Subject: Carrier base for inspection equipment, 150 a year

Hello,

We fit out cameras, small arms and sensors for inspecting quarries, tunnels and building sites. We need a bare rubber-tracked crawler chassis to carry them, about 150 a year.

It must carry 100 kg on top, over mud, gravel and kerbs, at 5 km/h or more on the level. It has to turn on the spot, get over a 150 mm step, and climb, descend and stand on a 30 degree slope with the full load. It must stay put there when the power fails. If it dies on site, two people must be able to make it roll and tow it out. Please leave at least 100 mm clear under the hull.

Site doors leave 850 mm. Our van rack takes 1150 mm of length and 500 mm of height. Four people lift it in, so we ask for 120 kg with its battery.

Our chargers are 48 V, and the drives should be rated at 2 kW in total, like our other machines. A charge should last 90 minutes of laden driving on the level. Control is by 2.4 GHz radio, or by CAN through a five-pole M12 plug. There must be an emergency stop on the outside. It works in rain and dust, so IP54.

Tracks get cut on sharp stone. Our fitters must be able to change one on site with hand tools, without taking the drive apart.

A small sheet-metal and machine shop will build it in batches. It can't pay for moulds or stamping dies, and its deburring tumbler takes nothing longer than 300 mm.

Please send us a proposal.

Regards

## Design

## What the slope and the load ask of each sprocket

I reckon with 233 kg laden: 100 kg of payload and 133 kg for the machine, which is what the pieces add up to. That weighs 2286 N. Rolling resistance is taken as a tenth of the load on the ground. The track's cord runs at a radius of 87.3 mm on the sprocket.

| Case | Working, per side | Torque |
|---|---|---|
| Level | 229 N / 2 × 0.0873 m | 10 N m |
| 30° climb | (1143 + 198) N / 2 × 0.0873 m | 59 N m |
| Standing on 30° | 1143 N / 2 × 0.0873 m | 50 N m |
| Spot turn, friction 0.8 | 0.8 × 2286 N × 717 / (4 × 524) = 626 N; × 0.0873 m + 10 N m | 65 N m |

Two 1 kW motors make the 2 kW asked for. Each gives 6.8 N m at 1400 rpm, and 18 N m at peak. Through a 7.5:1 worm and a 1:1 chain that pass 86%, the sprocket gets 44 N m rated and 116 N m peak. Steep climbs and spot turns are therefore short-time work. The rated torque is enough for about 20 degrees laden, but heat in the hull limits full power to an estimated ten minutes.

Speed is 1400 / 7.5 = 187 rpm. Nine lugs of 60.9 mm pass per turn, so it runs at 6.1 km/h.

## Fitting two drives between the tracks

With two 150 mm tracks and a chain case outside each, a hull 331 mm wide inside makes the machine 756 mm wide, which passes the 850 mm door.

| Choice | Taken | Rejected, and why |
|---|---|---|
| Motors | Lengthwise, each on a right-angle worm reducer | Across, end to end: two motors with brakes are 464 mm long. Across, one behind the other: the shafts leave at different places left and right |
| Path to the sprocket | Chain, 190.5 mm between centres, in a case outside the track | Reducer on the sprocket's axis: its body reaches 60 mm below an axis only 100 mm up, so it would hang 40 mm off the ground between the tracks, where 100 is asked |
| Holding on a slope | Worm that can be driven backwards, with a spring-applied brake | Self-locking worm of about 60:1: 0.8 km/h, and a dead machine can't be towed |
| Outer sprocket half | Pockets right through, closed by a screwed-on rim | Closed web: the lugs can't leave sideways, so the drive must come off |

The battery lies over the front cross tube, the motors and reducers behind it. The electrics sit on a plate above the motors.

## From motor to track

The 8 N m brake gives 60 N m at the sprocket even without help from friction, against 50. Each brake has a latching hand release, reached through the hatch.

At peak torque:

- The chain pulls 116 / 0.0366 = 3.2 kN. An 08B chain breaks at about 17.8 kN.
- Each chain wheel has two keys, pressed at 9280 N / 2 / (25 × 3 mm²) = 62 MPa.
- A torque arm takes the reducer's reaction to a pin 148 mm away, with 790 N. That spares the hull's 2 mm wall most of the torque; it still takes the matching force.

The sprocket shaft runs in two 6005 bearings in its hub. A third floats in the chain carrier, so three bearings don't fight over its length. The reducer's own peak rating has still to be confirmed by its supplier.

## Climbing a step and staying on the ground

The front idler's axis is 196 mm up, above the 150 mm step, and the belt rises to it at 44 degrees. That ramp ends 131 mm up, so the edge of the step meets the belt just above it, on the idler's curve, where it rises at about 60 degrees.

Behind it come a sprung leading wheel and four road wheels a side. The road wheels sit in pairs on rockers, and the rockers on two cranks that share one spring. The leading arm moves 7 degrees and the cranks 14, each ending on a polyurethane buffer.

The idler's spring is compressed 11 mm at 116 N/mm. That is 1276 N, or about 750 N in each strand. It recoils 8 mm when a stone gets under the belt. The idler's hub slides on acetal blocks, which wear before the frame plates do.

## Carrying 100 kg on a thin lid

Welded square tubes stiffen the 2 mm deck. With all 981 N at the middle of one cross rib, and 315 mm between the screws, the stress is 981 × 315 / 4 / 583 mm³ = 133 MPa. The steel yields at about 210.

Two 40 × 40 × 2 cross tubes hang the hull between the tracks. Half of the carried 173 kg on one tube end, 94.5 mm inside the track's centre, gives about 23 MPa.

## Pieces and how the shop makes them

Without moulds or stamping dies, nearly all the metal is cut, folded, turned or milled.

| Pieces | Material | Process, and what it asks |
|---|---|---|
| Hull, deck, hatch, rear panel | Stainless steel 304, 2 mm | Laser, fold, weld; the covers are too long for the tumbler, so their edges are broken on the mill |
| Cross tubes; cover ribs | Mild steel S235; stainless steel 304 | Sawn square |
| Track frame plates | Aluminium 6061-T6, 5 mm | Laser; hub seat bored, idler slot milled |
| Arms, cranks | Aluminium 6061-T6, 20 mm | Laser; bores in one set-up |
| Wheels, sprockets, hubs | Aluminium 6061-T6 | Turned; windows and pockets milled |
| Rocker plates | Mild steel S235 | Laser, zinc |
| Shafts, axles | Steel C45 | Turned, seats ground |
| Pivot bushes; pivot sleeves | Phosphor bronze; stainless steel 304 | Turned |
| Idler sliders | Acetal | Milled in one set-up |
| Side plates, chain cases | Mild steel S235 | Laser, fold or roll, paint |
| Chain shoes | Wear steel 450 HB | Laser |
| Lamp window | Acrylic | Laser |
| Springs | Spring steel | Coiled, ends ground |
| Cover and case gaskets | Foam | Cut on a steel-rule die |

Bought: tracks, motors with brakes, reducers, chains and their wheels, bearings, seals, battery, driver, contactor, radio, fan and filters.

## Power, stopping and cables

A 48 V, 25 Ah pack feeds the driver through an 80 A fuse and a contactor. The stop button opens the contactor's coil circuit and the driver's enable input. The brakes are fed from behind the contactor, so any loss of power closes them.

On a full-speed descent, up to 1143 N × 1.7 m/s = 1.9 kW comes back, less the losses. The pack takes it up to 54 V. Above that a 1.5 ohm resistor burns 54² / 1.5 = 1.9 kW.

Both motors are fixed in the hull, so no cable crosses a moving joint.

## Building it, and changing a track

1. Weld and paint the hull.
2. Lower each drive unit through the deck's opening and slide it into the wall, its nuts loose.
3. Build each track frame lying flat with its springs free. Close it, wind the suspension springs up with set screws, and bolt it to the hull.
4. Lay on the track, then fit the outer discs and the sprocket's outer half and rim.
5. Fit output shaft, side plate and chain carrier. Shaft and carrier line the drive up; now tighten its nuts. Chain and case follow.
6. Fit the electrics, the battery and the covers.

To change a track, put the robot on blocks, back off the jack nut and push the idler back 10 mm, which frees 16 mm of track. Take off the side plate, three outer discs and two of the three rim segments, and turn the third to the front. The lugs slide out sideways past the chain case.

## Check against the brief

None of the changes called for below is in the model yet: it still has the 8 N m brakes with latching releases, the hull's floor and cross tubes at their old height, the steel parts that are to become aluminium, and sprockets, wheels and track frames for a track that no supplier has confirmed.

- **Payload 100 kg:** to be tested; 133 MPa worked out in the deck's rib. Between the rib's end and the screw's seat, the 2 mm sheet carries the load alone over 12 to 16 mm. Its bending there has to be worked out, and the shock of kerbs added for sheet and rib; if either yields, it must be thicker.
- **5 km/h:** met, 6.1.
- **Turn on the spot:** to be tested; 65 N m of the 116 at peak, which the reducer's supplier has still to confirm.
- **150 mm step:** to be tested.
- **30° climb:** to be tested; 59 N m is above the 44 rated. The estimate is about ten minutes at full power, which means 44; how long the drives bear 59 has to be worked out.
- **30° descent:** to be tested. After an estimated 50 s at full speed the resistor is hot, and the driver slows to 0.4 m/s.
- **Hold without power:** to be tested. The brakes hold 60 N m against 50, but the ground must also give a friction of 0.58. Such brakes are commonly sized for twice the load, so 16 N m ones must go in before any machine is built, for 16 × 7.5 = 120 N m. They are bigger and heavier: their fit has to be checked, with only 65 mm from the motor's axis to the hull's wall, and whether their harder stop can tip the machine on a descent has to be worked out with the payload's height.
- **Roll and tow when dead:** to be tested, on level ground, with both brakes released and a sling round the cross tubes. On a 30° slope latched releases would let it run away with 1143 N, so they must become spring-return levers, worked by a cord from beside the machine, which set the brakes when it is let go.
- **100 mm under the hull:** met with new tracks, 115 unladen and 101 at the front with the leading arms at full bump; there, 1 mm of tread wear uses up the margin. The chain cases, outside the tracks, come down to 41. The hull's floor must rise by the tread wear to be allowed, and the cross tubes with it if that is more than 5 mm; the battery on them can rise only 4 mm before it meets the deck's ribs.
- **850 × 1150 × 500 mm:** met, 756 × 1038 × 417 over screw heads, deck nose and handles.
- **120 kg:** missed, about 133; four people lift 33 kg each, and need grips that aren't in the model yet, as the handles are only the hatch's. To shed 13 kg and what the bigger brakes add, hull, covers, cross tubes, side plates and chain cases must be worked out again in aluminium, which needs thicker walls and is weaker at the welds. At half as thick again it takes about 15 kg off their 30, so whether that is enough has to be worked out with the weight of the chosen brakes.
- **48 V, 2 kW:** met as the motors' rating; the hull's heat limits full power to an estimated ten minutes. The buyer must still be asked whether the chargers stop at 53.3 V, as planned for the pack's 15 cells; if not, the pack or the charger must change.
- **90 minutes:** to be tested; 1200 Wh / (390 W driving + about 210 W lost) = 2 h.
- **Radio, CAN, emergency stop:** met, by a 2.4 GHz receiver, a five-pole M12 socket in the rear wall and a stop button on the rear panel. The radio reaches less far forward than it would with a mast.
- **IP54:** to be tested.
- **Track change on site:** to be tried with fitters.
- **150 a year:** not shown; the shop's hours per machine have to be worked out for about three a week.
- **No moulds or stamping dies, 300 mm tumbler:** met for what the shop makes; the foam gaskets need only steel-rule dies. Like the covers, the hull sheets, frame and side plates, cross and tray tubes, battery straps (as cut flat), chain carriers and chain cases are over 300 mm, so their edges must be broken by hand or on the mill. A supplier has still to confirm a stock track of this pitch and lug shape, or it would need a mould. Rather than that, sprockets, wheels and track frames must be fitted to the nearest stock track.

Other weak spots: the deck slopes 10 degrees and has no bolt pattern, so payloads need a mounting frame, and the deck needs fixing points for it, to a pattern the buyer has yet to give. In full sun the hull may run 25 K above the air, and the driver cuts back once the pack reaches 50 °C. That can happen from 25 °C of air, so a stronger fan or paler paint has to be worked out. A 700 N side load bends the idler's end of the frame by an estimated 2.4 mm; if the track comes off in trials, the frame plates must be thicker.

design.py (build123d, millimetres) builds the pieces and their assembly, and ends with product, the parts list, where each made piece names the folder of its shop programs. Its other words: bodies: what moves as one, the first standing still; joins: how the copies of a body hold; joints: a tree, each at 0 in the pose drawn; stops: copies that meet at the end of a range; couples: gears, screws, belts and cables; followers: pushed along until they touch; rolls: how it runs on the floor; springs: their two ends; cables: drawn only; order: each copy with the way it comes from, and how far; show: about six seconds of the product at work; along: threaded on before the wire is fixed; bends: pressed aside as the other moves; carries: the load of its use; yearly: how many are made in a year; spec: the ratings, loads, sizes and flows of such a product; drives: what moves each axis; tools: tool points with their payload. Part 1 of 4:

FILE: design.py
"""Rubber-tracked crawler chassis, 48 V. X runs across, Y to the rear, Z up; the nose points to -Y."""

import math
from collections import defaultdict

from build123d import *


BASE = (Align.CENTER, Align.CENTER, Align.MIN)
HANG = (Align.CENTER, Align.CENTER, Align.MAX)
SIDES = {"left": 1, "right": -1}


def polar(radius, angle, centre=(0, 0)):
    return centre[0] + radius * math.cos(math.radians(angle)), centre[1] + radius * math.sin(math.radians(angle))


def turned(point, angle, centre=(0, 0)):
    """A point given about centre, in axes that are turned by angle."""
    return polar(point[1], angle + 90, polar(point[0], angle, centre))


def heading(a, b):
    return math.degrees(math.atan2(b[1] - a[1], b[0] - a[0]))


def corners(x, y, centre=(0, 0)):
    return [(centre[0] + i * x, centre[1] + j * y) for i in (-1, 1) for j in (-1, 1)]


# ---------------------------------------------------------------- hull
SHEET, BEND_R = 2, 2
CUT = 0.5  # clearance of a laser-cut hole or slot round what goes through it
HULL_IN = 165.5  # half width inside the walls
HULL_OUT = HULL_IN + SHEET
FLOOR_Z = 115
RIDGE = (-27, 403)
DECK_SLOPE, HATCH_SLOPE, PANEL_SLOPE = 10.2, 7.5, 34
DECK_RUN, HATCH_RUN, PANEL_RUN = 470, 298, 142
NOSE = polar(-DECK_RUN, DECK_SLOPE, RIDGE)
KNEE = polar(HATCH_RUN, -HATCH_SLOPE, RIDGE)
TAIL = polar(PANEL_RUN, -PANEL_SLOPE, KNEE)
FLOOR_FRONT, FLOOR_REAR = (-345, FLOOR_Z), (345, FLOOR_Z)
ROOF = {"deck": (RIDGE, DECK_SLOPE), "hatch": (RIDGE, -HATCH_SLOPE), "panel": (KNEE, -PANEL_SLOPE)}
OPENING_X = 141  # the three openings in the roof frame
OPENINGS = {"deck": (-446, -26), "hatch": (18, 280), "panel": (18, 106)}
GASKET_W, GASKET_T = 9, 5  # soft closed-cell foam
RIVNUT_D, RIVNUT_DEEP, RIVNUT_HEAD = 9, 15, 3.5  # the covers bear on the rivet nuts' spacer heads and squeeze the foam by 30%
RIB, RIB_WALL, RIB_CORNER, RIB_HALF = 20, 1.5, 3, OPENING_X - 2  # square tube under deck and hatch: it carries the payload and keeps their free edges on the foam
CROSS_RIBS, LONG_RIB_X = {"deck": (-432, -239, -46), "hatch": (32, 266)}, 70
LONG_RIB, RIB_VENT = CROSS_RIBS["deck"][1] - CROSS_RIBS["deck"][0] - RIB, 4  # welded shut at both ends, it has a vent
CLINCH = {4: (5.4, 7.9, 2), 6: (8.7, 11, 4)}  # self-clinching nuts, of the hard grade in stainless sheet: shank, body and height
COVER_X, COVER_LIP = HULL_OUT + 1 + SHEET, 15
SCREW_X = 157.5
COVER_SCREWS = {
    "deck": [(s * SCREW_X, -23 - 216 * k) for s in (-1, 1) for k in range(3)],
    "hatch": [(s * SCREW_X, v) for s in (-1, 1) for v in (14, 273)],
    "panel": [(s * SCREW_X, w) for s in (-1, 1) for w in (14, 124)] + [(s * 50, 124) for s in (-1, 1)],
}
DECK_NOSE = [(COVER_X, -474), (89, -501), (0, -512)]
DECK_REAR = -11
HATCH_LIP, PANEL_FRONT = 10, 0.5
CHEVRONS = [((71, 104), (65, 123), 73, 94), ((40, 143), (34, 158), 124, 142), ((21, 179), (15, 193), 168, 183)]
LAMP_SCREWS = [(-48, 83), (48, 83), (0, 220)]
LAMP_T = 3
HANDLE_SEAL = (7, 4.5, 1)  # a bonded washer under each of the handles' screws keeps rain off the board below
HANDLE_X, HANDLE_V, HANDLE_PITCH, HANDLE_H = 116, 177, 128, 25
SWITCH_PLATE, SWITCH_PLATE_AT = (146, 98), (-52, 60)
SWITCH_PLATE_SCREWS = [turned((67 * i, 37 * j), 0, SWITCH_PLATE_AT) for i in (-1, 0, 1) for j in (-1, 1)]
SWITCH_OPENING, SWITCH_GASKET_T, SWITCH_GAP = (118, 58), 1, 0.8
SWITCH_FACE = 2 * SHEET + SWITCH_GAP
STOP_AT, STOP_BASE, STOP_PITCH = (-87, 65), 40, 30
STOP_HOLE, STOP_SCREWS = 22.5, corners(STOP_PITCH / 2, STOP_PITCH / 2, STOP_AT)  # 22 mm panel hole, IEC 60947-5-1
METER_AT, METER_PITCH, METER_STUD = (-30, 54), 40, 9
TOGGLE_AT = (95, 45)
SOCKETS = {"Charge socket": ((75, -55), 20, 1.5), "Aerial": ((105, -95), 16, 1.5), "CAN socket": ((135, -55), 16, 1.5)}  # place on the rear wall and thread
AERIAL_OUT, AERIAL_UP = 31, 55  # the whip stands a quarter wave off the wall, under the tail and clear of any payload
FLAT_AERIAL, FLAT_AERIAL_V = (12, 40, 1), 88  # a second aerial lies across the largest slot of the hatch, and sends and hears over the deck
VENTS, VENT_D = {"inlet": (0, -100), "outlet": (-110, -100)}, 74  # in the rear wall, sheltered by the tail
FAN_W, FAN_T, FAN_SCREWS = 80, 25, corners(71.5 / 2, 71.5 / 2)  # standard 80 mm fan
FILTER_W, FILTER_FOOT, FILTER_H, MAT_D, MAT_T = 84, 4, 14, 76, 12

# ---------------------------------------------------------------- frame
TUBE, TUBE_WALL, TUBE_CORNER, TUBE_Z = 40, 2, 4, 142
CROSS_Y = (-150, 58)
TRAY_TUBE_Y = -310
PAD_T, PAD_W, PAD_DOWN, PAD_UP = 10, 56, TUBE / 2, 57  # a pad ends flush with its tube's underside and is butt welded there, so that the front rocker swings clear below it
PAD_SCREWS, PAD_DOWEL = [(-17, 42), (17, 42), (0, 11)], (0, 42)
RESISTOR, RESISTOR_Y, RESISTOR_BODY, RESISTOR_FOOT = (60, 215, 30), 212, 180, 2  # on the floor, between the reducers and in the fan's stream
RESISTOR_STUDS, CLINCH_STUD_L = [(0, -99), (0, 99)], 12
BATTERY, BATTERY_Y = (240, 250, 160), -225
TRAY_W, TRAY_LIP, TRAY_Z = 300, 20, TUBE_Z + TUBE / 2
STRAP_W, STRAP_X, STRAP_Y = 40, 133, -270
LEDGE_Z, LEDGE_IN, LEDGE_LEG = 304, 120, 20
BOARD_PLATE, BOARD_PLATE_Y, BOARD_PLATE_T = (276, 244), 118, 3
BOARD_PLATE_SCREWS = corners(130, 112, (0, BOARD_PLATE_Y))
UNIT_Z = LEDGE_Z + BOARD_PLATE_T
UNITS = {  # place on the plate, and screw holes about that place
    "Motor driver": ((0, 95), corners(55, 89)),
    "Contactor": ((-102, 186), [(0, -24), (0, 24)]),
    "Fuse holder": ((-113, 112), [(0, -30), (0, 30)]),
    "Converter": ((-25, 217), [(-33, 0), (33, 0)]),
    "Receiver": ((52, 218), [(-25, 0), (25, 0)]),
}
BOARD, BOARD_AT, BOARD_T, STANDOFF = (60, 100), (104, 145), 1.6, 10
BOARD_HOLES, BOARD_CORNER = corners(25, 45), 3
PLUGS = {"driver": (-21, -28), "lamp": (-21, -12), "coil": (-21, 2), "supply": (-21, 16), "receiver": (-21, 31), "stop": (21, 28), "CAN": (21, 10)}

# ---------------------------------------------------------------- track and wheels
TRACK_X, TRACK_W, LINKS = 262, 150, 37
BELT_T, CORD, TREAD_H = 9, 7.3, 11  # along the cord, track and sprocket both have a pitch of 60.9
RUN_Z = BELT_T + TREAD_H
EDGE_W, EDGE_STEP = 10, 1.5  # the belt is thinner along both edges
GUIDE_IN, GUIDE_OUT, GUIDE_H = 25, 42, 20  # two rows of lugs inside the belt, outside the frame and 3 from the discs
GUIDE_TIP_IN, GUIDE_TIP_OUT = 30, 38  # their sides taper, and lead the track on to each wheel
GUIDE_ROOT, GUIDE_TIP = 28, 3  # along the track: flanks of 32 degrees roll in and out between the sprocket's dogs
FIRST_BAR = 13  # along the track from the leading wheel; the two tracks stand half a pitch apart
IDLER_D, LEAD_D, TOP_D, SPROCKET_D, ROAD_D = 140, 124, 104, 160, 76
IDLER, TOP = (-418, 196), (75, 297)
LEAD, SPROCKET = (-311, RUN_Z + LEAD_D / 2), (406, RUN_Z + SPROCKET_D / 2)
LOOP = [(LEAD, LEAD_D / 2), (SPROCKET, SPROCKET_D / 2), (TOP, TOP_D / 2), (IDLER, IDLER_D / 2)]
DISC_IN, DISC_W, DISC_WEB, RIM = 45, 22, 14, 4
DISC_OUT = DISC_IN + DISC_W
WINDOW_R = 2.7  # corners of the windows, for a 5 mm end mill
AXLE_D, AXLE_BODY, AXLE_END = 12, 16, 18
SMALL_BEARING, BIG_BEARING = (12, 28, 8), (25, 47, 12)  # 6001-2RS and 6005-2RS with C3 clearance
SEAT_TIGHT, SEAT_FLOAT = 0.01, 0.05  # N7, on the radius; a seat is a little deep, so that a pair of bearings is never pinched
RING_T, SHAFT_RING_T = 2.5, 4  # spacers on the inner races
HUB_HALF = DISC_OUT - DISC_WEB - RING_T
HUB_D, HUB_BODY, HUB_BORE = 36, 46, 24
ROAD_W = 35  # the bogie wheels run between the guide lugs
DOGS, DOG_PLAY, DOG_BLEND, DOG_CORNER = 9, 0.5, 12, 1.5  # a dog's flank lies parallel to the lug's, across the lug's width
POCKET_FLOOR, POCKET_W, POCKET_CORNER = 57, 22, 9  # between two dogs; the lug's tip swings in and out in it
SPROCKET_IN, SPROCKET_WEB, SPROCKET_BOSS, SPROCKET_RECESS = 27, 8, 46, 94
SPROCKET_W = DISC_IN - SPROCKET_IN + SPROCKET_WEB
MUD_HOLE, MUD_HOLES = 16, [polar(35, 30 + 60 * k) for k in range(6)]
SEGMENTS, SEGMENT_BORE, SEGMENT_GAP = 3, 119, 1  # the outer half's rim is screwed on in segments, which come off past the chain case
SEGMENT_SCREWS = [polar(71, s * 360 / DOGS) for s in (-1, 1)]
SEGMENT_TURNS = [360 * k / SEGMENTS for k in range(SEGMENTS)]

# ---------------------------------------------------------------- track frame and suspension
GAP, PLATE = 40, 5
FRAME_HALF = GAP / 2 + PLATE
PLAY = 0.6  # end play of what swings or slides between two plates
SLEEVE_D, BOLT_HOLE, PLATE_HOLE = 16, 10.2, 10 + CUT
DOWEL_D, DOWEL_HOLE = 10, 9.97  # m6 in a hole reamed under size
ARM_T, BUSH_D, BOSS_R = 20, 22, 19  # arms of precision plate, within 0.1
LEAD_PIVOT, LEAD_SWING, LEAD_STOP_R = (-205, 167), 7, 45
LEAD_SPRING_Y, LEAD_PAD_Z, LEAD_HORN, LEAD_BUFFER_UP = -266, 138, 70, 58
BOGIE_Y, CRANK_Y, CRANK_Z, CRANK_SWING = CROSS_Y[1], 40, 160, 14
ROCKER_AT, ROCKER_SPAN = (90, -76), 55
ROCKER_DROP = CRANK_Z + ROCKER_AT[1] - RUN_Z - ROAD_D / 2
ROCKER_RANGE, ROCKER_PIN_R = (-18, 8), 20
ROCKER_BOSS, ROCKER_ARCH = 12, 21  # arched between its wheels to 23 above the lugs' tips
PIVOT_O_RING, BUSH_GROOVE_D, BUSH_GROOVE_W = (15.5, 2), 19.2, 2.5  # each bush has an O-ring, squeezed by 17%, and a store of grease behind it
DROOP_STOP, BUMP_STOP, SPRING_ARM = (57, 36), (57, -2), 65
BUFFER_D, BUFFER_SQUEEZE = 28, 2.5  # a polyurethane bush on a sleeve ends each arm's bump
# 24, 116 and 116 N/mm. Unladen it stands on its droop stops. With the track's pull, 100 kg on the deck turns the leading arms by 2 to 2.5 of their 7 degrees,
# and by 4 on a 30 degree descent; the buffers take over from 4.5. The idler's spring keeps 750 N in the track, and 480 at full bump.
# All have ground ends: they bear all round on their seats, and their coils stay apart at full bump and at the idler's back stop.
SPRINGS = {"bogie": (5, 10, 105, 116), "leading": (6.5, 5, 70, 81), "idler": (6.5, 5, 60, 71)}  # wire, active coils, fitted and free length
FITTED = {name: sizes[2] for name, sizes in SPRINGS.items()}
SPRING_BORE, SEAT_D, SEAT_T, SEAT_SPIGOT = 25, 36, 5, 10
SPIGOT_R = SPRING_BORE / 2 - 0.5
WIND_UP, COLLAR_SOCKET, SET_SCREW = 12, 8, 50  # the springs go in free; set screws wind their collars up once the frame is closed
SEAT_X = FITTED["bogie"] / 2 + SEAT_T + WIND_UP / 2 - CRANK_Y
BLOCK_T, BLOCK_W, BLOCK_TAB = 10, 36, 20
SPRING_BLOCK = (LEAD_SPRING_Y, LEAD_PAD_Z + 2 * SEAT_T + FITTED["leading"] + WIND_UP + BLOCK_T / 2)
# The idler's slots take up 27 of track, 1.2%, and give 16 back; at their rear end its discs still clear the leading wheel at full bump.
TENSION_RANGE, JACK_BLOCK, JACK_LENGTH, JACK_PITCH = (-16, 10), (-294, IDLER[1]), 80, 1.5
RECOIL = (-5, 8)  # the jack nut is run up until the guide is 8 from the seat: that frees 14 of track at 1300 N, and the leading arm 7 more; a stone of 20 under the belt takes 17
HUB_FLAT, GUIDE_FLANGE, GUIDE_FLOOR, GUIDE_BORE = 21, 3, 12, 15
SLIDER_W, SLIDER_CORNER, SLIDER_BORE = 37, 10, 33  # an acetal block on each end of the idler's hub slides in the frame plate's slot
SLIDER_FLANGE, SLIDER_FLANGE_T, SLIDER_LEAD = (40, 46, 4), 2, 0.5  # length, height and corner of its flange, which takes the side load
SLIDER_PLAY, SLIDER_FIT = 0.4, 0.15  # in the slot, and on the hub
IDLER_BODY = GAP - PLAY - 2 * SLIDER_FLANGE_T
IDLER_SEAT_T, IDLER_SPIGOT, SEAT_SLEEVE = 3, 4, 35
IDLER_SEAT_Y = IDLER[0] + HUB_FLAT + GUIDE_FLANGE + FITTED["idler"]
SPANNER_WINDOW, SPANNER_Y = (52, 44), -331
SPROCKET_HUB_D = 56
SPROCKET_SEAT = SPROCKET_HUB_D / 2 + 0.03

# ---------------------------------------------------------------- drive
CHAIN_PITCH, CHAIN_TEETH, CHAIN_SLOPE = 12.7, 18, 28  # ISO 08B-1
CHAIN_SPAN, CHAIN_R = 15 * CHAIN_PITCH, CHAIN_PITCH / 2 / math.sin(math.pi / CHAIN_TEETH)
DRIVE = polar(-CHAIN_SPAN, -CHAIN_SLOPE, SPROCKET)
CASE_AT = polar(CHAIN_SPAN / 2, -CHAIN_SLOPE, DRIVE)
CASE_W, CASE_DEPTH = 115, 40
CASE_GASKET_W, CASE_GASKET_T, CASE_GAP = 7, 4, 2.5  # the case bears on its pillars, and its rim sinks 1.5 into the foam
CARRIER_W = CASE_W + 3
CASE_SCREWS = corners(28, 15)
CARRIER_T, CARRIER_LIP, CARRIER_BORE = 12, 2, 42
FLOATING_SEAT = BIG_BEARING[1] + 0.02  # G7, right through: the sprocket's shaft is located by its hub alone
CARRIER_POSTS = [(-47, 0), (0, 0)]
POST, POST_FLATS, POST_STUD = 34, 17, 80
SKIRT_X = TRACK_X + FRAME_HALF + POST  # inner face of the side plate and of the chain carrier
CASE_X = SKIRT_X + CARRIER_T
CARRIER_BEARING_X = CASE_X - CARRIER_LIP - BIG_BEARING[2]
CHAIN_WHEEL_X, CHAIN_WHEEL_W, TOOTH_W = CASE_X - CARRIER_LIP + SHAFT_RING_T, 28, 7.2
CHAIN_X, ROLLER_D = CHAIN_WHEEL_X + CHAIN_WHEEL_W - TOOTH_W / 2, 8.5
SHOE_HALF, SHOE_T, SHOE_TRAVEL, SHOE_SCREW = 62, 6, 11, (43, 20.5)  # a shoe inside each strand is slid outward as the chain wears, by up to 0.8%
SHOE_SCREWS, SHOE_SPACER_L = corners(*SHOE_SCREW), CHAIN_X - SHOE_T / 2 - CASE_X
END_GAP = 1  # a shaft ends short of what its end screw clamps
SHAFT_END_X = CHAIN_WHEEL_X + CHAIN_WHEEL_W - END_GAP
SHAFT_D, SHAFT_BODY, KEY_W, KEY_H, KEY_SINK, KEYWAY_TO = 25, 30, 8, 7, 4, 15.8  # DIN 6885 keys
SHORT_KEY, LONG_KEY, KEY_TURNS = 25, 63, (0, 180)  # two square-ended keys in each hub: at peak torque 62 MPa in a chain wheel, 31 in a sprocket
END_WASHER_T = 4
REDUCER_X, REDUCER_FACE, REDUCER_HUB, WORM_UP, WORM_FLANGE = 100, 43.5, 46, 50, 80  # NMRV 050
REDUCER_PILOT, REDUCER_PCD, REDUCER_TAP = 70, 85, 10
REDUCER_SCREWS = [polar(REDUCER_PCD / 2, 45 + 90 * k) for k in range(4)]
MOTOR_W, MOTOR_L, MOTOR_PILOT, MOTOR_PCD, MOTOR_FLANGE = 110, 187, 95, 130, 12  # 110 frame
MOTOR_SCREWS = [polar(MOTOR_PCD / 2, 45 + 90 * k) for k in range(4)]
MOTOR_LEADS = {"phases": (30, 8), "Hall": (56, 5)}  # y of each gland, and its radius
BRAKE_D, BRAKE_L, BRAKE_LEAD = 100, 45, (-50, 5)  # on the motor's tail
RELEASE_R, RELEASE_W, RELEASE_T, RELEASE_SWING = 90, 12, 6, 30  # the brake's hand release, reached through the hatch
RATIO = 7.5
RING_D, RING_STUDS = 124, [polar(45, 90 * k) for k in range(4)]  # four studs clamp the drive unit to the wall, metal to metal
STUD_L, STUD_IN, STUD_HOLE = 30, 12, 12  # it can shift 2 each way in the wall, and so lines up on the output shaft
WALL_O_RING, WALL_GROOVE_W, WALL_GROOVE_DEEP = (110, 3), 4, 2.3  # in the ring's face, round all the wall's holes
BONDED_SEAL = (14, 8.7, 1)  # under each of the ring's screws
TORQUE_PIN, TORQUE_ARM_T, TORQUE_EYE = (98, TUBE_Z), 4, 16  # an arm takes the reducer's torque to a pin on the cross tube, with 790 N at peak
TORQUE_SLOT = (DOWEL_D + 6, DOWEL_D + 0.3)  # it lies along the arm, so that the unit still lines up
TORQUE_ARM_X = REDUCER_X - REDUCER_FACE - TORQUE_ARM_T
LUG_X, LUG_T = REDUCER_X - REDUCER_FACE + 3, 10
DRIVE_TUBE_D, DRIVE_TUBE_BORE, DRIVE_COLLAR_D = 56, 40, 64  # round the output shaft, from hull to chain case
DRIVE_TUBE_X = REDUCER_X + REDUCER_HUB + 3  # tube and shaft slide in ring and reducer and stop 3 short, for the welded hull's tolerance
DRIVE_HOLE = DRIVE_TUBE_D + 5
SEAL_D, SEAL_W, SEAL_SUNK = 42, 7, 2  # DIN 3760, on the shaft's body
O_RING, GROOVE_DEEP, GROOVE_W, GROOVE_X = (52, 2), 1.5, 3, DRIVE_TUBE_X + 4  # one seals the tube in the ring, one against the chain carrier
SHAFT_START_X = 70

# ---------------------------------------------------------------- side plate
SKIRT_TOP, SKIRT_SLOPE, SKIRT_RUN, SKIRT_FLANGE = (-317, 274), 8.5, 300, 15
SKIRT_BOTTOM, SKIRT_T, SKIRT_R = 118, 3, 3
FLOWER = [polar(15, 90 * k) for k in range(4)]

CRANKS = {"front": -1, "rear": 1}


def on_crank(way, point):
    return BOGIE_Y + way * (CRANK_Y + point[0]), CRANK_Z + point[1]


LEAD_STOP = polar(LEAD_STOP_R, 90, LEAD_PIVOT)
LEAD_BUFFER = turned((BOSS_R + BUFFER_D / 2 - BUFFER_SQUEEZE, LEAD_BUFFER_UP), -LEAD_SWING, LEAD_PIVOT)
BUFFERS = [LEAD_BUFFER, on_crank(-1, BUMP_STOP), on_crank(1, BUMP_STOP)]
TIE = (-92, 205)
FORK_TIE_Y, FORK_TIE_UP = -385, 32  # a tie above and below the idler's spring makes both plates carry a side load on the idler
FORK_TIES = [(FORK_TIE_Y, IDLER[1] + s * FORK_TIE_UP) for s in (-1, 1)]
PIVOTS = [LEAD_PIVOT, on_crank(-1, (0, 0)), on_crank(1, (0, 0))]
BOSS_BOLTS = PIVOTS[:2]
SKIRT_BOLTS = [on_crank(1, DROOP_STOP), on_crank(1, BUMP_STOP)]
CARRIER_BOLTS = [turned(p, -CHAIN_SLOPE, CASE_AT) for p in CARRIER_POSTS]
PLAIN_BOLTS = [(-325, 232), LEAD_STOP, LEAD_BUFFER, TIE, on_crank(-1, DROOP_STOP), on_crank(-1, BUMP_STOP), PIVOTS[2], *FORK_TIES]
MOUNT_BOLTS = [turned(q, 0, (y, TUBE_Z)) for y in CROSS_Y for q in PAD_SCREWS]
MOUNT_DOWELS = [turned(PAD_DOWEL, 0, (y, TUBE_Z)) for y in CROSS_Y]
FRAME_BOLTS = BOSS_BOLTS + SKIRT_BOLTS + CARRIER_BOLTS + PLAIN_BOLTS + MOUNT_BOLTS


# ================================================================ helpers
def roof_plane(name, lift=0):
    """The plane of one roof face: X across, Y toward the tail, Z outward."""
    (y, z), slope = ROOF[name]
    return Plane((0, y, z), (1, 0, 0), (0, *polar(1, slope + 90))).offset(lift)


def rear_plane():
    """The outside of the rear wall, with its origin at the floor."""
    return Plane((0, *FLOOR_REAR), (1, 0, 0), (0, *polar(1, heading(FLOOR_REAR, TAIL) - 90)))


def rounded(points, radius=0):
    """A polygon; a third figure of a point is the radius of that corner."""
    with BuildSketch(mode=Mode.PRIVATE) as sketch:
        with BuildLine():
            Polyline([p[:2] for p in points], close=True)
        make_face()
        for p in points:
            if r := p[2] if len(p) > 2 else radius:
                fillet(sketch.vertices().sort_by_distance((*p[:2], 0))[0], r)
    return sketch.sketch


def folded(points, thickness=SHEET, radius=BEND_R):
    """The section of a folded sheet whose metal lies to the left of the line through points."""
    ways = [heading(a, b) for a, b in zip(points, points[1:])]
    near, far = [(*points[0], 0)], [(*polar(thickness, ways[0] + 90, points[0]), 0)]
    for p, a, b in zip(points[1:], ways, ways[1:]):
        turn = (b - a + 180) % 360 - 180
        near.append((*p, radius + thickness * (turn > 0)))
        far.append((*polar(thickness / math.cos(math.radians(turn / 2)), a + turn / 2 + 90, p), radius + thickness * (turn < 0)))
    near.append((*points[-1], 0))
    far.append((*polar(thickness, ways[-1] + 90, points[-1]), 0))
    return rounded(near + far[::-1])


def tangents(wheels):
    """For wheels in anticlockwise order, the angle at which a band leaves each of them."""
    return [heading(a, b) - math.degrees(math.acos((r - s) / math.dist(a, b))) for (a, r), (b, s) in zip(wheels, wheels[1:] + wheels[:1])]


def wrapped(wheels, grow=0):
    """The face inside a band round the wheels."""
    leaves = tangents(wheels)
    with BuildSketch(mode=Mode.PRIVATE) as sketch:
        with BuildLine():
            for k, (centre, r) in enumerate(wheels):
                after, s = wheels[(k + 1) % len(wheels)]
                CenterArc(centre, r + grow, leaves[k - 1], (leaves[k] - leaves[k - 1]) % 360)
                Line(polar(r + grow, leaves[k], centre), polar(s + grow, leaves[k], after))
        make_face()
    return sketch.sketch


def stretches(wheels, grow):
    """Length of the arc on each wheel and of the straight that follows it."""
    leaves = tangents(wheels)
    return [(math.radians((leaves[k] - leaves[k - 1]) % 360) * (r + grow), math.dist(polar(r, leaves[k], a), polar(s, leaves[k], b)))
            for k, ((a, r), (b, s)) in enumerate(zip(wheels, wheels[1:] + wheels[:1]))]


def station(wheels, grow, along):
    """Point and outward angle at a distance along the band, from where it leaves the first wheel."""
    leaves, runs = tangents(wheels), stretches(wheels, grow)
    along = (along + runs[0][0]) % sum(map(sum, runs))
    for k, ((centre, r), (arc, straight)) in enumerate(zip(wheels, runs)):
        if along <= arc:
            angle = leaves[k - 1] + math.degrees(along / (r + grow))
            return polar(r + grow, angle, centre), angle
        if along <= arc + straight + 1e-6:
            return turned((r + grow, along - arc), leaves[k], centre), leaves[k]
        along -= arc + straight


TRACK_PITCH = sum(map(sum, stretches(LOOP, CORD))) / LINKS
CHAIN_LOOP = [((-CHAIN_SPAN / 2, 0), CHAIN_R), ((CHAIN_SPAN / 2, 0), CHAIN_R)]


def first_bar(side):
    return FIRST_BAR + (side > 0) * TRACK_PITCH / 2


def sprocket_angle(side):
    """Where a keyway and a dog of the sprocket point: between two guide lugs."""
    middle = stretches(LOOP, CORD)[0][1] + stretches(LOOP, CORD)[1][0] / 2
    bar = first_bar(-1) + round((middle - first_bar(-1)) / TRACK_PITCH) * TRACK_PITCH
    return station(LOOP, CORD, bar)[1] + (side < 0) * 180 / DOGS


def holes(points, d):
    with Locations(*points):
        Circle(d / 2, mode=Mode.SUBTRACT)


def arc_slot(radius, start, end, pin, centre=(0, 0)):
    """A slot along an arc, which lets a pin go from start to end."""
    short = math.degrees(CUT / 2 / radius)
    a, b, half = min(start, end) + short, max(start, end) - short, (pin + CUT) / 2
    with BuildSketch(mode=Mode.PRIVATE) as sketch:
        with BuildLine():
            CenterArc(centre, radius + half, a, b - a)
            CenterArc(polar(radius, b, centre), half, b, 180)
            CenterArc(centre, radius - half, b, a - b)
            CenterArc(polar(radius, a, centre), half, a + 180, 180)
        make_face()
    return sketch.sketch


def revolved(profile):
    """The body of a profile of (radius, height) points about Z."""
    with BuildPart(mode=Mode.PRIVATE) as p:
        with BuildSketch(Plane.XZ):
            Polygon(*profile, align=None)
        revolve(axis=Axis.Z)
    return p.part


def both_ends(half):
    """A profile from its half above z = 0."""
    return half + [(r, -z) for r, z in half[::-1]]


def bush_profile(outside, bore, length, lead=0.3):
    r, b = outside / 2, bore / 2
    return [(b + lead, 0), (r - lead, 0), (r, lead), (r, length - lead), (r - lead, length), (b + lead, length), (b, length - lead), (b, lead)]


def keyed_bore(bore=SHAFT_D, key=KEY_W, to=KEYWAY_TO, turns=(0,)):
    with BuildSketch(mode=Mode.PRIVATE) as sketch:
        Circle(bore / 2)
        for turn in turns:
            Rectangle(to, key, rotation=turn, align=(Align.MIN, Align.CENTER))
    return sketch.sketch


# ================================================================ hull
def make_side_wall():
    with BuildPart() as p:
        with BuildSketch():
            add(rounded([(*NOSE, 1), (*FLOOR_FRONT, 4), (*FLOOR_REAR, 4), (*TAIL, 1), (*KNEE, 4), (*RIDGE, 4)]))
            with Locations(*[(y, TUBE_Z) for y in CROSS_Y]):
                RectangleRounded(TUBE + 0.4, TUBE + 0.4, TUBE_CORNER + 0.2, mode=Mode.SUBTRACT)
            holes([DRIVE], DRIVE_HOLE)
            holes([turned(q, 0, DRIVE) for q in RING_STUDS], STUD_HOLE)
        extrude(amount=SHEET)
    return p.part


FRONT_CORNER, REAR_CORNER = DECK_SLOPE - heading(NOSE, FLOOR_FRONT), heading(TAIL, FLOOR_REAR) + 180 + PANEL_SLOPE


def short_of_roof(corner):
    """How far two sheets stop short of their corner when their inner edges meet, leaving a vee for the weld."""
    return SHEET / math.tan(math.radians(corner / 2))


def make_belly():
    front = polar(short_of_roof(FRONT_CORNER), heading(NOSE, FLOOR_FRONT), NOSE)
    rear = polar(short_of_roof(REAR_CORNER), heading(TAIL, FLOOR_REAR), TAIL)
    with BuildPart() as p:
        with BuildSketch(Plane.YZ):
            add(folded([front, FLOOR_FRONT, FLOOR_REAR, rear]))
        extrude(amount=HULL_IN, both=True)
        with BuildSketch(rear_plane()):
            for at, d, _ in SOCKETS.values():
                with Locations(at):
                    Circle((d + CUT) / 2)
            with Locations(*VENTS.values()):
                Circle(VENT_D / 2)
                with Locations(*FAN_SCREWS):
                    Circle(2.25)
        extrude(amount=-SHEET, mode=Mode.SUBTRACT)
        with Locations((0, RESISTOR_Y, FLOOR_Z + SHEET)), Locations(*RESISTOR_STUDS):
            Hole(2.5, SHEET)
    return p.part


def opening(name, grow=0):
    start, end = OPENINGS[name]
    with BuildSketch(mode=Mode.PRIVATE) as sketch:
        with Locations((0, (start + end) / 2)):
            RectangleRounded(2 * (OPENING_X + grow), end - start + 2 * grow, 3 + grow)
    return sketch.sketch


def make_roof_frame():
    with BuildPart() as p:
        with BuildSketch(Plane.YZ):
            add(folded([polar(-short_of_roof(REAR_CORNER), -PANEL_SLOPE, TAIL), KNEE, RIDGE, polar(short_of_roof(FRONT_CORNER), DECK_SLOPE, NOSE)]))
        extrude(amount=HULL_IN, both=True)
        for name in ROOF:
            with BuildSketch(roof_plane(name)):
                add(opening(name))
                with Locations(*COVER_SCREWS[name]):
                    Circle(RIVNUT_D / 2)
            extrude(amount=-SHEET, mode=Mode.SUBTRACT)
    return p.part


def gasket(name):
    with BuildPart() as p:
        with BuildSketch():
            add(opening(name, GASKET_W))
            add(opening(name), mode=Mode.SUBTRACT)
        extrude(amount=GASKET_T)
    return p.part


def make_deck_gasket():
    return gasket("deck")


def make_hatch_gasket():
    return gasket("hatch")


def make_panel_gasket():
    return gasket("panel")


def lipped(start, end):
    """A cover sheet with a lip down each side; its underside lies on z = 0."""
    with BuildPart(mode=Mode.PRIVATE) as p:
        with BuildSketch(Plane.XZ.offset(-start)):
            add(folded([(COVER_X, SHEET - COVER_LIP), (COVER_X, SHEET), (-COVER_X, SHEET), (-COVER_X, SHEET - COVER_LIP)]))
        extrude(amount=start - end)
    return p.part


def make_deck():
    flat_x = COVER_X - SHEET - BEND_R
    (_, corner), shoulder, tip = DECK_NOSE
    with BuildPart() as p:
        add(lipped(corner, DECK_REAR))
        with BuildSketch():
            add(rounded([(flat_x, corner, 0), (-flat_x, corner, 0), (-shoulder[0], shoulder[1], 20), (*tip, 10), (*shoulder, 20)]))
        extrude(amount=SHEET)
        with BuildSketch():
            with Locations(*COVER_SCREWS["deck"]):
                Circle(3.3)
        extrude(amount=SHEET, mode=Mode.SUBTRACT)
    return p.part


def make_hatch():
    fold = DECK_SLOPE + HATCH_SLOPE
    apex = -(SHEET + CUT) / math.sin(math.radians(fold)) + RIVNUT_HEAD * math.tan(math.radians(-fold / 2))  # the front lip laps over the deck
    flat_x = COVER_X - SHEET - BEND_R
    with BuildPart() as p:
        add(lipped(apex + 3, HATCH_RUN))
        with BuildSketch(Plane.YZ):
            add(folded([polar(-HATCH_LIP, fold, (apex, 0)), (apex, 0), (apex + 3, 0)]))
        extrude(amount=flat_x - 1, both=True)
        with BuildSketch():
            for (x0, v0), (x1, v1), front, back in CHEVRONS:
                add(rounded([(0, front), (x0, v0), (x1, v1), (0, back), (-x1, v1), (-x0, v0)], 1))
            with Locations(*COVER_SCREWS["hatch"]):
                Circle(3.3)
            with Locations(*LAMP_SCREWS):
                Circle(2.75)
            with Locations(*corners(HANDLE_X, HANDLE_PITCH / 2, (0, HANDLE_V))):
                Circle(2.25)
        extrude(amount=SHEET, mode=Mode.SUBTRACT)
    return p.part


def make_lamp_window():  # closes the slots from below
    with BuildPart() as p:
        with BuildSketch():
            add(rounded([(-82, 62), (82, 62), (82, 135), (18, 232), (-18, 232), (-82, 135)], 8))
            holes(LAMP_SCREWS, 5.5)
        extrude(amount=LAMP_T)
    return p.part


def make_rear_panel():
    with BuildPart() as p:
        add(lipped(PANEL_FRONT, PANEL_RUN + 2))
        with BuildSketch(Plane.YZ):  # the lips are mitred against the hatch's
            Polygon((PANEL_FRONT, -BEND_R), (PANEL_FRONT, SHEET - COVER_LIP), (PANEL_FRONT + 5.5, SHEET - COVER_LIP), align=None)
        extrude(amount=COVER_X, both=True, mode=Mode.SUBTRACT)
        with BuildSketch():
            with Locations(*COVER_SCREWS["panel"]):
                Circle(3.3)
            with Locations(*SWITCH_PLATE_SCREWS):
                Circle(CLINCH[4][0] / 2)
            with Locations(SWITCH_PLATE_AT):
                RectangleRounded(*SWITCH_OPENING, 4)
            with Locations(TOGGLE_AT):
                Circle((6 + CUT) / 2)
        extrude(amount=SHEET, mode=Mode.SUBTRACT)
    return p.part


def make_switch_plate():
    with BuildPart() as p:
        with BuildSketch():
            with Locations(SWITCH_PLATE_AT):
                RectangleRounded(*SWITCH_PLATE, 3)
            holes(SWITCH_PLATE_SCREWS, 4.5)
            holes([STOP_AT], STOP_HOLE)
            holes(STOP_SCREWS, 4.5)
            holes([METER_AT], 14)
            holes([(METER_AT[0] + s * METER_PITCH / 2, METER_AT[1]) for s in (-1, 1)], 4.5)
        extrude(amount=SHEET)
    return p.part


def make_switch_gasket():
    with BuildPart() as p:
        with BuildSketch():
            with Locations(SWITCH_PLATE_AT):
                RectangleRounded(*SWITCH_PLATE, 3)
                RectangleRounded(*SWITCH_OPENING, 4, mode=Mode.SUBTRACT)
            holes(SWITCH_PLATE_SCREWS, 4.5)
        extrude(amount=SWITCH_GASKET_T)
    return p.part


def make_stop_gasket():
    with BuildPart() as p:
        with BuildSketch():
            with Locations(STOP_AT):
                RectangleRounded(STOP_BASE, STOP_BASE, 4)
            holes([STOP_AT], STOP_HOLE)
            holes(STOP_SCREWS, 4.5)
        extrude(amount=SWITCH_GASKET_T)
    return p.part


def square_tube(half, size=TUBE, wall=TUBE_WALL, corner=TUBE_CORNER):
    with BuildPart() as p:
        with BuildSketch():
            RectangleRounded(size, size, corner)
            RectangleRounded(size - 2 * wall, size - 2 * wall, corner - wall, mode=Mode.SUBTRACT)
        extrude(amount=half, both=True)
    return p.part


def make_cross_rib():
    return square_tube(RIB_HALF, RIB, RIB_WALL, RIB_CORNER)


def make_long_rib():
    with BuildPart() as p:
        add(square_tube(LONG_RIB / 2, RIB, RIB_WALL, RIB_CORNER))
        with Locations(Plane.XZ.offset(RIB / 2)):
            Hole(RIB_VENT / 2, RIB / 2)
    return p.part


CROSS_HALF = TRACK_X - FRAME_HALF - PAD_T


def make_cross_tube():
    return square_tube(CROSS_HALF)


def make_tray_tube():
    return square_tube(HULL_IN)


def make_mount_pad():
    with BuildPart() as p:
        with BuildSketch():
            with Locations((0, (PAD_UP - PAD_DOWN) / 2)):
                RectangleRounded(PAD_W, PAD_UP + PAD_DOWN, 4)
            holes(PAD_SCREWS, 10)  # M10
            holes([PAD_DOWEL], DOWEL_HOLE)
        extrude(amount=PAD_T)
    return p.part


def make_torque_lug():
    """Welded to the back of the rear cross tube; its origin is the pin."""
    foot = CROSS_Y[1] + TUBE / 2 - TORQUE_PIN[0]
    with BuildPart() as p:
        with BuildSketch():
            add(rounded([(foot, -TORQUE_EYE, 0), (TORQUE_EYE, -TORQUE_EYE, 12), (TORQUE_EYE, TORQUE_EYE, 12), (foot, TORQUE_EYE, 0)]))
            holes([(0, 0)], DOWEL_HOLE)
        extrude(amount=LUG_T)
    return p.part


def make_battery_tray():
    half = BATTERY[1] / 2 + SHEET + BEND_R + 0.5
    with BuildPart() as p:
        with BuildSketch(Plane.YZ):
            add(folded([(-half, TRAY_LIP), (-half, 0), (half, 0), (half, TRAY_LIP)]))
        extrude(amount=TRAY_W / 2, both=True)
        with BuildSketch():
            with Locations(*[(s * STRAP_X, STRAP_Y - BATTERY_Y) for s in (-1, 1)]):
                Circle(RIVNUT_D / 2)
        extrude(amount=SHEET, mode=Mode.SUBTRACT)
    return p.part


STRAP_PAD_T, STRAP_SQUEEZE = 6, 2
STRAP_TOP = BATTERY[2] + STRAP_PAD_T - STRAP_SQUEEZE - RIVNUT_HEAD


def make_battery_strap():
    leg, toe = BATTERY[0] / 2 + 1, STRAP_X + 7
    with BuildPart() as p:
        with BuildSketch(Plane.XZ):
            add(folded([(-toe, 0), (-leg, 0), (-leg, STRAP_TOP), (leg, STRAP_TOP), (leg, 0), (toe, 0)]))
        extrude(amount=STRAP_W / 2, both=True)
        with BuildSketch():
            with Locations((-STRAP_X, 0), (STRAP_X, 0)):
                Circle(3.3)
        extrude(amount=SHEET, mode=Mode.SUBTRACT)
    return p.part


def make_strap_pad():
    with BuildPart() as p:
        with BuildSketch():
            RectangleRounded(BATTERY[0] - 20, STRAP_W - 4, 3)
        extrude(amount=STRAP_PAD_T)
    return p.part


def make_ledge():
    """Carries the electrics plate; its upright leg is welded to the wall."""
    with BuildPart() as p:
        with BuildSketch(Plane.XZ):
            add(folded([(HULL_IN, LEDGE_LEG), (HULL_IN, -SHEET), (LEDGE_IN, -SHEET)][::-1]))
        extrude(amount=BOARD_PLATE[1] / 2, both=True)
        with BuildSketch():
            with Locations(*[(x, y - BOARD_PLATE_Y) for x, y in BOARD_PLATE_SCREWS if x > 0]):
                Circle(CLINCH[6][0] / 2)
        extrude(amount=-SHEET, mode=Mode.SUBTRACT)
    return p.part


UNIT_SCREWS = [turned(q, 0, at) for at, pattern in UNITS.values() for q in pattern]
STANDOFFS = [turned(q, 0, BOARD_AT) for q in BOARD_HOLES]


def make_electrics_plate():
    with BuildPart() as p:
        with BuildSketch():
            with Locations((0, BOARD_PLATE_Y)):
                RectangleRounded(*BOARD_PLATE, 5)
            with Locations((-REDUCER_X, 42), (REDUCER_X, 42)):
                RectangleRounded(32, 54, 8, mode=Mode.SUBTRACT)  # for the motors' glands
            holes(BOARD_PLATE_SCREWS, 7.5)
            holes(UNIT_SCREWS, CLINCH[4][0])
            holes(STANDOFFS, 4.2)
        extrude(amount=BOARD_PLATE_T)
    return p.part


def make_control_board():
    with BuildPart() as p:
        with BuildSketch():
            RectangleRounded(*BOARD, BOARD_CORNER)
            holes(BOARD_HOLES, 3.2)
        extrude(amount=BOARD_T)
    return p.part


# ================================================================ track frame and suspension
def idler_slot():
    """The way of a slider; its ends are the tensioner's stops."""
    with BuildSketch(mode=Mode.PRIVATE) as sketch:
        with Locations((IDLER[0] + sum(TENSION_RANGE) / 2, IDLER[1])):
            RectangleRounded(SLIDER_W + TENSION_RANGE[1] - TENSION_RANGE[0], SLIDER_W + SLIDER_PLAY, SLIDER_CORNER)
    return sketch.sketch


def frame_plate(inner):
    """Its edge stays 24 or more inside the belt, clear of the guide lugs."""
    outline = [(-459, 172, 22), (-330, 128, 20), (300, 128, 30), (400, 45, 42), (470, 110, 42), (262, 231, 60),
               (72, 330, 28), (25, 290, 30), (-280, 261, 30), (-402, 239, 30), (-459, 220, 22)]
    with BuildPart() as p:
        with BuildSketch():
            add(rounded(outline))
            holes(FRAME_BOLTS, PLATE_HOLE)
            holes([TOP], HUB_D + CUT)  # the track always presses this hub down
            holes([SPROCKET], SPROCKET_HUB_D)  # H7: the sprocket's pull reverses, so its hub is pressed in
            holes([DRIVE], DRIVE_TUBE_D + 2)
            add(idler_slot(), mode=Mode.SUBTRACT)
            for at, angle in ((SPRING_BLOCK, 0), (JACK_BLOCK, 90)):
                with Locations(at):
                    Rectangle(BLOCK_TAB + CUT, BLOCK_T + CUT, rotation=angle, mode=Mode.SUBTRACT)
            with Locations((SPANNER_Y, IDLER[1])):  # the jack nut moves with the idler, so a spanner always reaches it behind the discs
                RectangleRounded(*SPANNER_WINDOW, 4, mode=Mode.SUBTRACT)
            with Locations((-95, 243)):
                SlotOverall(110, 30, rotation=5, mode=Mode.SUBTRACT)
            if inner:
                holes(MOUNT_DOWELS, DOWEL_D + CUT)
        extrude(amount=PLATE)
    return p.part


def make_inner_frame_plate():
    return frame_plate(True)


def make_outer_frame_plate():
    return frame_plate(False)


SLEEVE = bush_profile(SLEEVE_D - 0.1, BOLT_HOLE, GAP, 0.2)
PIVOT_R = SLEEVE_D / 2 - 0.05
PIVOT_SLEEVE = both_ends([(BOLT_HOLE / 2, GAP / 2 - 0.2), (BOLT_HOLE / 2 + 0.2, GAP / 2), (PIVOT_R - 0.3, GAP / 2), (PIVOT_R, GAP / 2 - 1)])  # its ends lead into the O-rings
BUSH_L = (GAP - PLAY) / 2 - 0.2
BUSH_FLANGE = (GAP - PLAY - ARM_T) / 2
BUSH = [(8.3, BUSH_FLANGE - BUSH_L), (10.5, BUSH_FLANGE - BUSH_L), (BUSH_D / 2 + 0.025, BUSH_FLANGE - BUSH_L + 0.9), (BUSH_D / 2 + 0.025, 0), (12.7, 0), (13, 0.3),
        (13, BUSH_FLANGE - 0.3), (12.7, BUSH_FLANGE), (8.5, BUSH_FLANGE), (SLEEVE_D / 2, BUSH_FLANGE - 0.5), (SLEEVE_D / 2, BUSH_FLANGE - BUSH_L + 0.3)]
BUSH_GROOVES = {"O-ring": BUSH_FLANGE - 2 - BUSH_GROOVE_W, "grease": 0.5}  # where each begins
SEAT_TOP = SEAT_T + SEAT_SPIGOT
SEAT_OUTSIDE = [(SEAT_D / 2 - 0.3, 0), (SEAT_D / 2, 0.3), (SEAT_D / 2, SEAT_T), (SPIGOT_R, SEAT_T), (SPIGOT_R, SEAT_TOP - 1), (SPIGOT_R - 1, SEAT_TOP)]
SEAT = [(4.5, 0), *SEAT_OUTSIDE, (7.5, SEAT_TOP), (7.5, SEAT_T), (4.5, SEAT_T)]
COLLAR = [(BOLT_HOLE / 2 + 0.5, 0), *SEAT_OUTSIDE, (0, SEAT_TOP), (0, COLLAR_SOCKET), (BOLT_HOLE / 2, COLLAR_SOCKET), (BOLT_HOLE / 2, 0.5)]
SLEEVE_R, SLEEVE_TOP, SPIGOT_TOP = GUIDE_BORE / 2 - 0.15, IDLER_SEAT_T + SEAT_SLEEVE, IDLER_SEAT_T + IDLER_SPIGOT
IDLER_SEAT = [(BOLT_HOLE / 2 + 0.2, 0), *SEAT_OUTSIDE[:2], (SEAT_D / 2, IDLER_SEAT_T), (SPIGOT_R, IDLER_SEAT_T), (SPIGOT_R, SPIGOT_TOP - 1), (SPIGOT_R - 1, SPIGOT_TOP), (SLEEVE_R, SPIGOT_TOP),
              (SLEEVE_R, SLEEVE_TOP - 0.8), (SLEEVE_R - 0.8, SLEEVE_TOP), (BOLT_HOLE / 2 + 0.2, SLEEVE_TOP), (BOLT_HOLE / 2, SLEEVE_TOP - 0.2), (BOLT_HOLE / 2, 0.2)]
GUIDE_L, GUIDE_SCREW_HOLE = GUIDE_FLANGE + FITTED["idler"] - IDLER_SPIGOT - RECOIL[1], 9
IDLER_GUIDE = [(GUIDE_SCREW_HOLE / 2, 0), *SEAT_OUTSIDE[:2], (SEAT_D / 2, GUIDE_FLANGE), (SPIGOT_R, GUIDE_FLANGE), (SPIGOT_R, GUIDE_L - 1), (SPIGOT_R - 1, GUIDE_L),
               (GUIDE_BORE / 2 + 0.5, GUIDE_L), (GUIDE_BORE / 2, GUIDE_L - 0.5), (GUIDE_BORE / 2, GUIDE_FLOOR), (GUIDE_SCREW_HOLE / 2, GUIDE_FLOOR)]
BOSS_SEAT, BOSS_HEAD = POST - 10, 17
BOSS = [(BOLT_HOLE / 2, 0), (19.5, 0), (20, 0.5), (20, POST - 0.5), (19.5, POST), (BOSS_HEAD / 2, POST), (BOSS_HEAD / 2, BOSS_SEAT), (BOLT_HOLE / 2, BOSS_SEAT)]
BOSS_TAP = 12


def make_sleeve():
    return revolved(SLEEVE)


def make_pivot_sleeve():
    return revolved(PIVOT_SLEEVE)


def make_pivot_bush():
    with BuildPart() as p:
        add(revolved(BUSH))
        with Locations(*[(0, 0, z) for z in BUSH_GROOVES.values()]):
            Cylinder(BUSH_GROOVE_D / 2, BUSH_GROOVE_W, align=BASE, mode=Mode.SUBTRACT)
    return p.part


def make_spring_seat():
    return revolved(SEAT)


def make_spring_collar():
    """A spring seat that rides on the tip of a set screw."""
    return revolved(COLLAR)


def make_idler_seat():
    """Slides on the jack rod, and its sleeve in the idler's guide."""
    return revolved(IDLER_SEAT)


def make_idler_guide():
    """Screwed to the idler's hub; it carries the spring, and its end is the idler's back stop."""
    return revolved(IDLER_GUIDE)

def make_idler_slider():
    """X runs along the slot. Its flange lies between the hub's shoulder and the frame plate."""
    with BuildPart() as p:
        with BuildSketch():
            RectangleRounded(*SLIDER_FLANGE)
        extrude(amount=SLIDER_FLANGE_T)
        with BuildSketch(Plane.XY.offset(SLIDER_FLANGE_T)):
            RectangleRounded(SLIDER_W, SLIDER_W, SLIDER_CORNER)
        extrude(amount=PLATE)
        chamfer(p.edges().group_by(Axis.Z)[-1], SLIDER_LEAD)
        Hole(SLIDER_BORE / 2)
    return p.part


def make_plate_boss():
    with BuildPart() as p:
        add(revolved(BOSS))
        with Locations(Plane.XY.offset(POST)), Locations(*FLOWER):
            Hole(2, BOSS_TAP)  # M4
    return p.part


def make_post():
    with BuildPart() as p:
        with BuildSketch():
            RegularPolygon(POST_FLATS / 2, 6, major_radius=False)
            Circle(5, mode=Mode.SUBTRACT)  # M10
        extrude(amount=POST)
    return p.part


def make_cross_block():
    """Tabbed into both frame plates: one carries the leading spring's set screw, one the jack rod."""
    with BuildPart() as p:
        with BuildSketch():
            Rectangle(BLOCK_W, GAP - PLAY)
            Rectangle(BLOCK_TAB, 2 * FRAME_HALF - 1)
            holes([(0, 0)], 10)  # M10
        extrude(amount=BLOCK_T / 2, both=True)
    return p.part


def spring(name):
    with BuildPart() as p:
        with BuildSketch():
            Circle(SPRING_BORE / 2 + SPRINGS[name][0])
            Circle(SPRING_BORE / 2, mode=Mode.SUBTRACT)
        extrude(amount=FITTED[name])
    return p.part


def make_bogie_spring():
    return spring("bogie")


def make_leading_spring():
    return spring("leading")


def make_idler_spring():
    return spring("idler")


SEAT_TAP = 18
LEAD_WHEEL = (LEAD[0] - LEAD_PIVOT[0], LEAD[1] - LEAD_PIVOT[1])
LEAD_PAD = (LEAD_SPRING_Y - LEAD_PIVOT[0], LEAD_PAD_Z - LEAD_PIVOT[1])


def leading_slot():
    """Its ends meet a sleeve of the frame: the arm's droop stop, and a last stop once the buffer is squeezed."""
    return arc_slot(LEAD_STOP_R, 90, 90 + LEAD_SWING, SLEEVE_D)


def make_leading_arm():
    with BuildPart() as p:
        with BuildSketch():
            add(rounded([(LEAD_PAD[0] - 24, LEAD_PAD[1], 6), (-126, -70, 0), (-90, -102, 0), (BOSS_R, -12, 20), (BOSS_R, LEAD_HORN, 5),
                         (-25, LEAD_HORN, 20), (-25, 0, 20), (LEAD_PAD[0] + 26, LEAD_PAD[1], 8)]))
            with Locations(LEAD_WHEEL):
                Circle(27)
            add(leading_slot(), mode=Mode.SUBTRACT)
            holes([(0, 0)], BUSH_D)
            holes([LEAD_WHEEL], HUB_D)
        extrude(amount=ARM_T / 2, both=True)
        with Locations(Plane((*LEAD_PAD, 0), z_dir=(0, 1, 0))):
            Hole(4, SEAT_TAP)  # M8
    return p.part


ROCKER_PIN = (ROCKER_AT[0], ROCKER_AT[1] - ROCKER_PIN_R)


CRANK_BACK = DROOP_STOP[0] - SLEEVE_D / 2


def make_bogie_crank():
    """X points to the rocker. The back of the upright arm is the droop stop; the shoulder of the lower arm meets the buffer."""
    shoulder = turned(BUMP_STOP, -CRANK_SWING)[1] - BUFFER_D / 2 + BUFFER_SQUEEZE
    with BuildPart() as p:
        with BuildSketch():
            add(rounded([(-10, 12, 0), (-8, -16, 0), (52, -48, 10), (76, -68, 0), (102, -66, 0), (70, shoulder, 8), (39, shoulder, BUFFER_D / 2), (39, 12, 10), (CRANK_BACK, 28, 6),
                         (CRANK_BACK, 80, 5), (SEAT_X, 80, 2), (SEAT_X, 42, 4)]))
            Circle(BOSS_R)
            add(wrapped([(ROCKER_AT, BOSS_R), (ROCKER_PIN, 9)]))
            holes([(0, 0), ROCKER_AT], BUSH_D)
            holes([ROCKER_PIN], DOWEL_HOLE)
        extrude(amount=ARM_T / 2, both=True)
        with Locations(Plane((CRANK_BACK, SPRING_ARM, 0), z_dir=(1, 0, 0))):
            Hole(5, CRANK_BACK - SEAT_X)  # M10
    return p.part


def make_rocker_plate():
    """The ends of the notch in its arch meet the crank's stop pin."""
    ends = [(s * ROCKER_SPAN, -ROCKER_DROP) for s in (-1, 1)]
    foot, crown, sole = ROCKER_SPAN - 10, ROCKER_SPAN - 20, -ROCKER_DROP - ROCKER_BOSS
    with BuildPart() as p:
        with BuildSketch() as plate:
            add(wrapped([(ends[0], ROCKER_BOSS), (ends[1], ROCKER_BOSS), ((0, 0), 14)]))
            add(rounded([(-foot, sole, 0), (foot, sole, 0), (crown, -ROCKER_ARCH, 10), (-crown, -ROCKER_ARCH, 10)]), mode=Mode.SUBTRACT)
            fillet([plate.vertices().sort_by_distance((s * foot, sole, 0))[0] for s in (-1, 1)], 10)
            add(arc_slot(ROCKER_PIN_R, -90 - ROCKER_RANGE[0], -90 - ROCKER_RANGE[1], DOWEL_D), mode=Mode.SUBTRACT)
            holes([(0, 0)], PLATE_HOLE)
            holes(ends, AXLE_D + CUT)
        extrude(amount=PLATE / 2, both=True)
    return p.part


# ================================================================ wheels
def spoke_windows(radius, hub, rim):
    """The five large and five small windows between forked spokes."""
    fork, stem, branch, spread = 0.6 * radius, 0.055 * radius + 0.5, 0.035 * radius + 0.5, 40
    with BuildSketch(mode=Mode.PRIVATE) as sketch:
        Circle(rim)
        RegularPolygon(hub, 5, major_radius=False, rotation=0, mode=Mode.SUBTRACT)
        with PolarLocations(0, 5):
            Rectangle(fork, 2 * stem, align=(Align.MIN, Align.CENTER), mode=Mode.SUBTRACT)
        for way in (-1, 1):
            with PolarLocations(fork - 2, 5):
                Rectangle(0.55 * radius, 2 * branch, rotation=way * spread, align=(Align.MIN, Align.CENTER), mode=Mode.SUBTRACT)
    windows = []
    for face in sketch.sketch.faces():
        core = face.outer_wire().offset_2d(-WINDOW_R, kind=Kind.INTERSECTION)
        windows.append(Face(core.offset_2d(WINDOW_R, kind=Kind.ARC)))
    return windows


def disc_profile(d):
    r, back = d / 2, DISC_W - DISC_WEB
    return [(r - RIM, 0), (r - 0.8, 0), (r, 0.8), (r, DISC_W - 0.8), (r - 0.8, DISC_W), (AXLE_D / 2, DISC_W), (AXLE_D / 2, back + 0.5), (AXLE_D / 2 + 0.5, back), (r - RIM, back)]


def disc_windows(d):
    return spoke_windows(d / 2, 15, d / 2 - RIM - 0.5)


def spoked_disc(d):
    with BuildPart() as p:
        add(revolved(disc_profile(d)))
        extrude(disc_windows(d), amount=DISC_W, dir=(0, 0, 1), mode=Mode.SUBTRACT)
    return p.part


def make_idler_disc():
    return spoked_disc(IDLER_D)


def make_leading_disc():
    return spoked_disc(LEAD_D)


def make_top_disc():
    return spoked_disc(TOP_D)


def bearing_bores(half, bearing=SMALL_BEARING, bore=HUB_BORE, sunk=0):
    """The inside of a hub from its middle to one end: clear bore, shoulder, seat and lead-in."""
    seat, floor = bearing[1] / 2 - SEAT_TIGHT, half - sunk - bearing[2] - SEAT_FLOAT
    return [(bore / 2, floor), (seat, floor), (seat, half - 0.5), (seat + 0.5, half)]


def hub_profile(body, d=HUB_D):
    r, b = d / 2, HUB_BODY / 2
    return both_ends(bearing_bores(HUB_HALF) + [(r - 0.8, HUB_HALF), (r, HUB_HALF - 0.8), (r, body / 2), (b - 0.5, body / 2), (b, body / 2 - 0.5)])


IDLER_HUB = hub_profile(IDLER_BODY, SLIDER_BORE - SLIDER_FIT)
LEAD_HUB = (bearing_bores(HUB_HALF) + [(17, HUB_HALF), (17.8, HUB_HALF - 0.8), (17.8, ARM_T / 2 + 1), (HUB_D / 2 + 0.03, ARM_T / 2), (HUB_D / 2 + 0.03, -ARM_T / 2), (20, -ARM_T / 2),
                                       (20, -ARM_T / 2 - 4), (17.8, -ARM_T / 2 - 6.2), (17.8, 0.8 - HUB_HALF), (17, -HUB_HALF)] + [(r, -z) for r, z in bearing_bores(HUB_HALF)[::-1]])
ROAD_WHEEL = both_ends(bearing_bores(ROAD_W / 2) + [(ROAD_D / 2 - 2, ROAD_W / 2), (ROAD_D / 2, ROAD_W / 2 - 2)])
SPROCKET_HUB = both_ends(bearing_bores(FRAME_HALF, BIG_BEARING, 42, 2) + [(SPROCKET_HUB_D / 2 - 0.3, FRAME_HALF), (SPROCKET_SEAT, FRAME_HALF - 0.8), (SPROCKET_SEAT, GAP / 2),
                                                                          (31.5, GAP / 2), (32, GAP / 2 - 0.5)])


def make_top_hub():
    return revolved(hub_profile(GAP))


def make_idler_hub():
    with BuildPart() as p:
        add(revolved(IDLER_HUB))
        with Locations(Plane((HUB_FLAT, 0, 0), z_dir=(1, 0, 0))):
            Box(GAP, GAP, HUB_BODY / 2 - HUB_FLAT, align=BASE, mode=Mode.SUBTRACT)
            Hole(4, HUB_FLAT)  # M8, for the guide
    return p.part


def make_leading_hub():
    return revolved(LEAD_HUB)


def make_road_wheel():
    return revolved(ROAD_WHEEL)


def make_sprocket_hub():
    return revolved(SPROCKET_HUB)


AXLE_SEAT = AXLE_D / 2 + 0.004


def axle_profile(hub_half, end, lead):
    """Shoulders for two 6001 bearings (k5), and a shank for what is clamped."""
    shoulder, r = hub_half - SMALL_BEARING[2], AXLE_D / 2
    return both_ends([(AXLE_BODY / 2, shoulder - 0.3), (AXLE_BODY / 2 - 0.3, shoulder), (AXLE_SEAT, shoulder), (AXLE_SEAT, hub_half), (r - 0.015, hub_half + 0.2), (r - 0.015, end - lead), (r - lead, end), (0, end)][::-1])
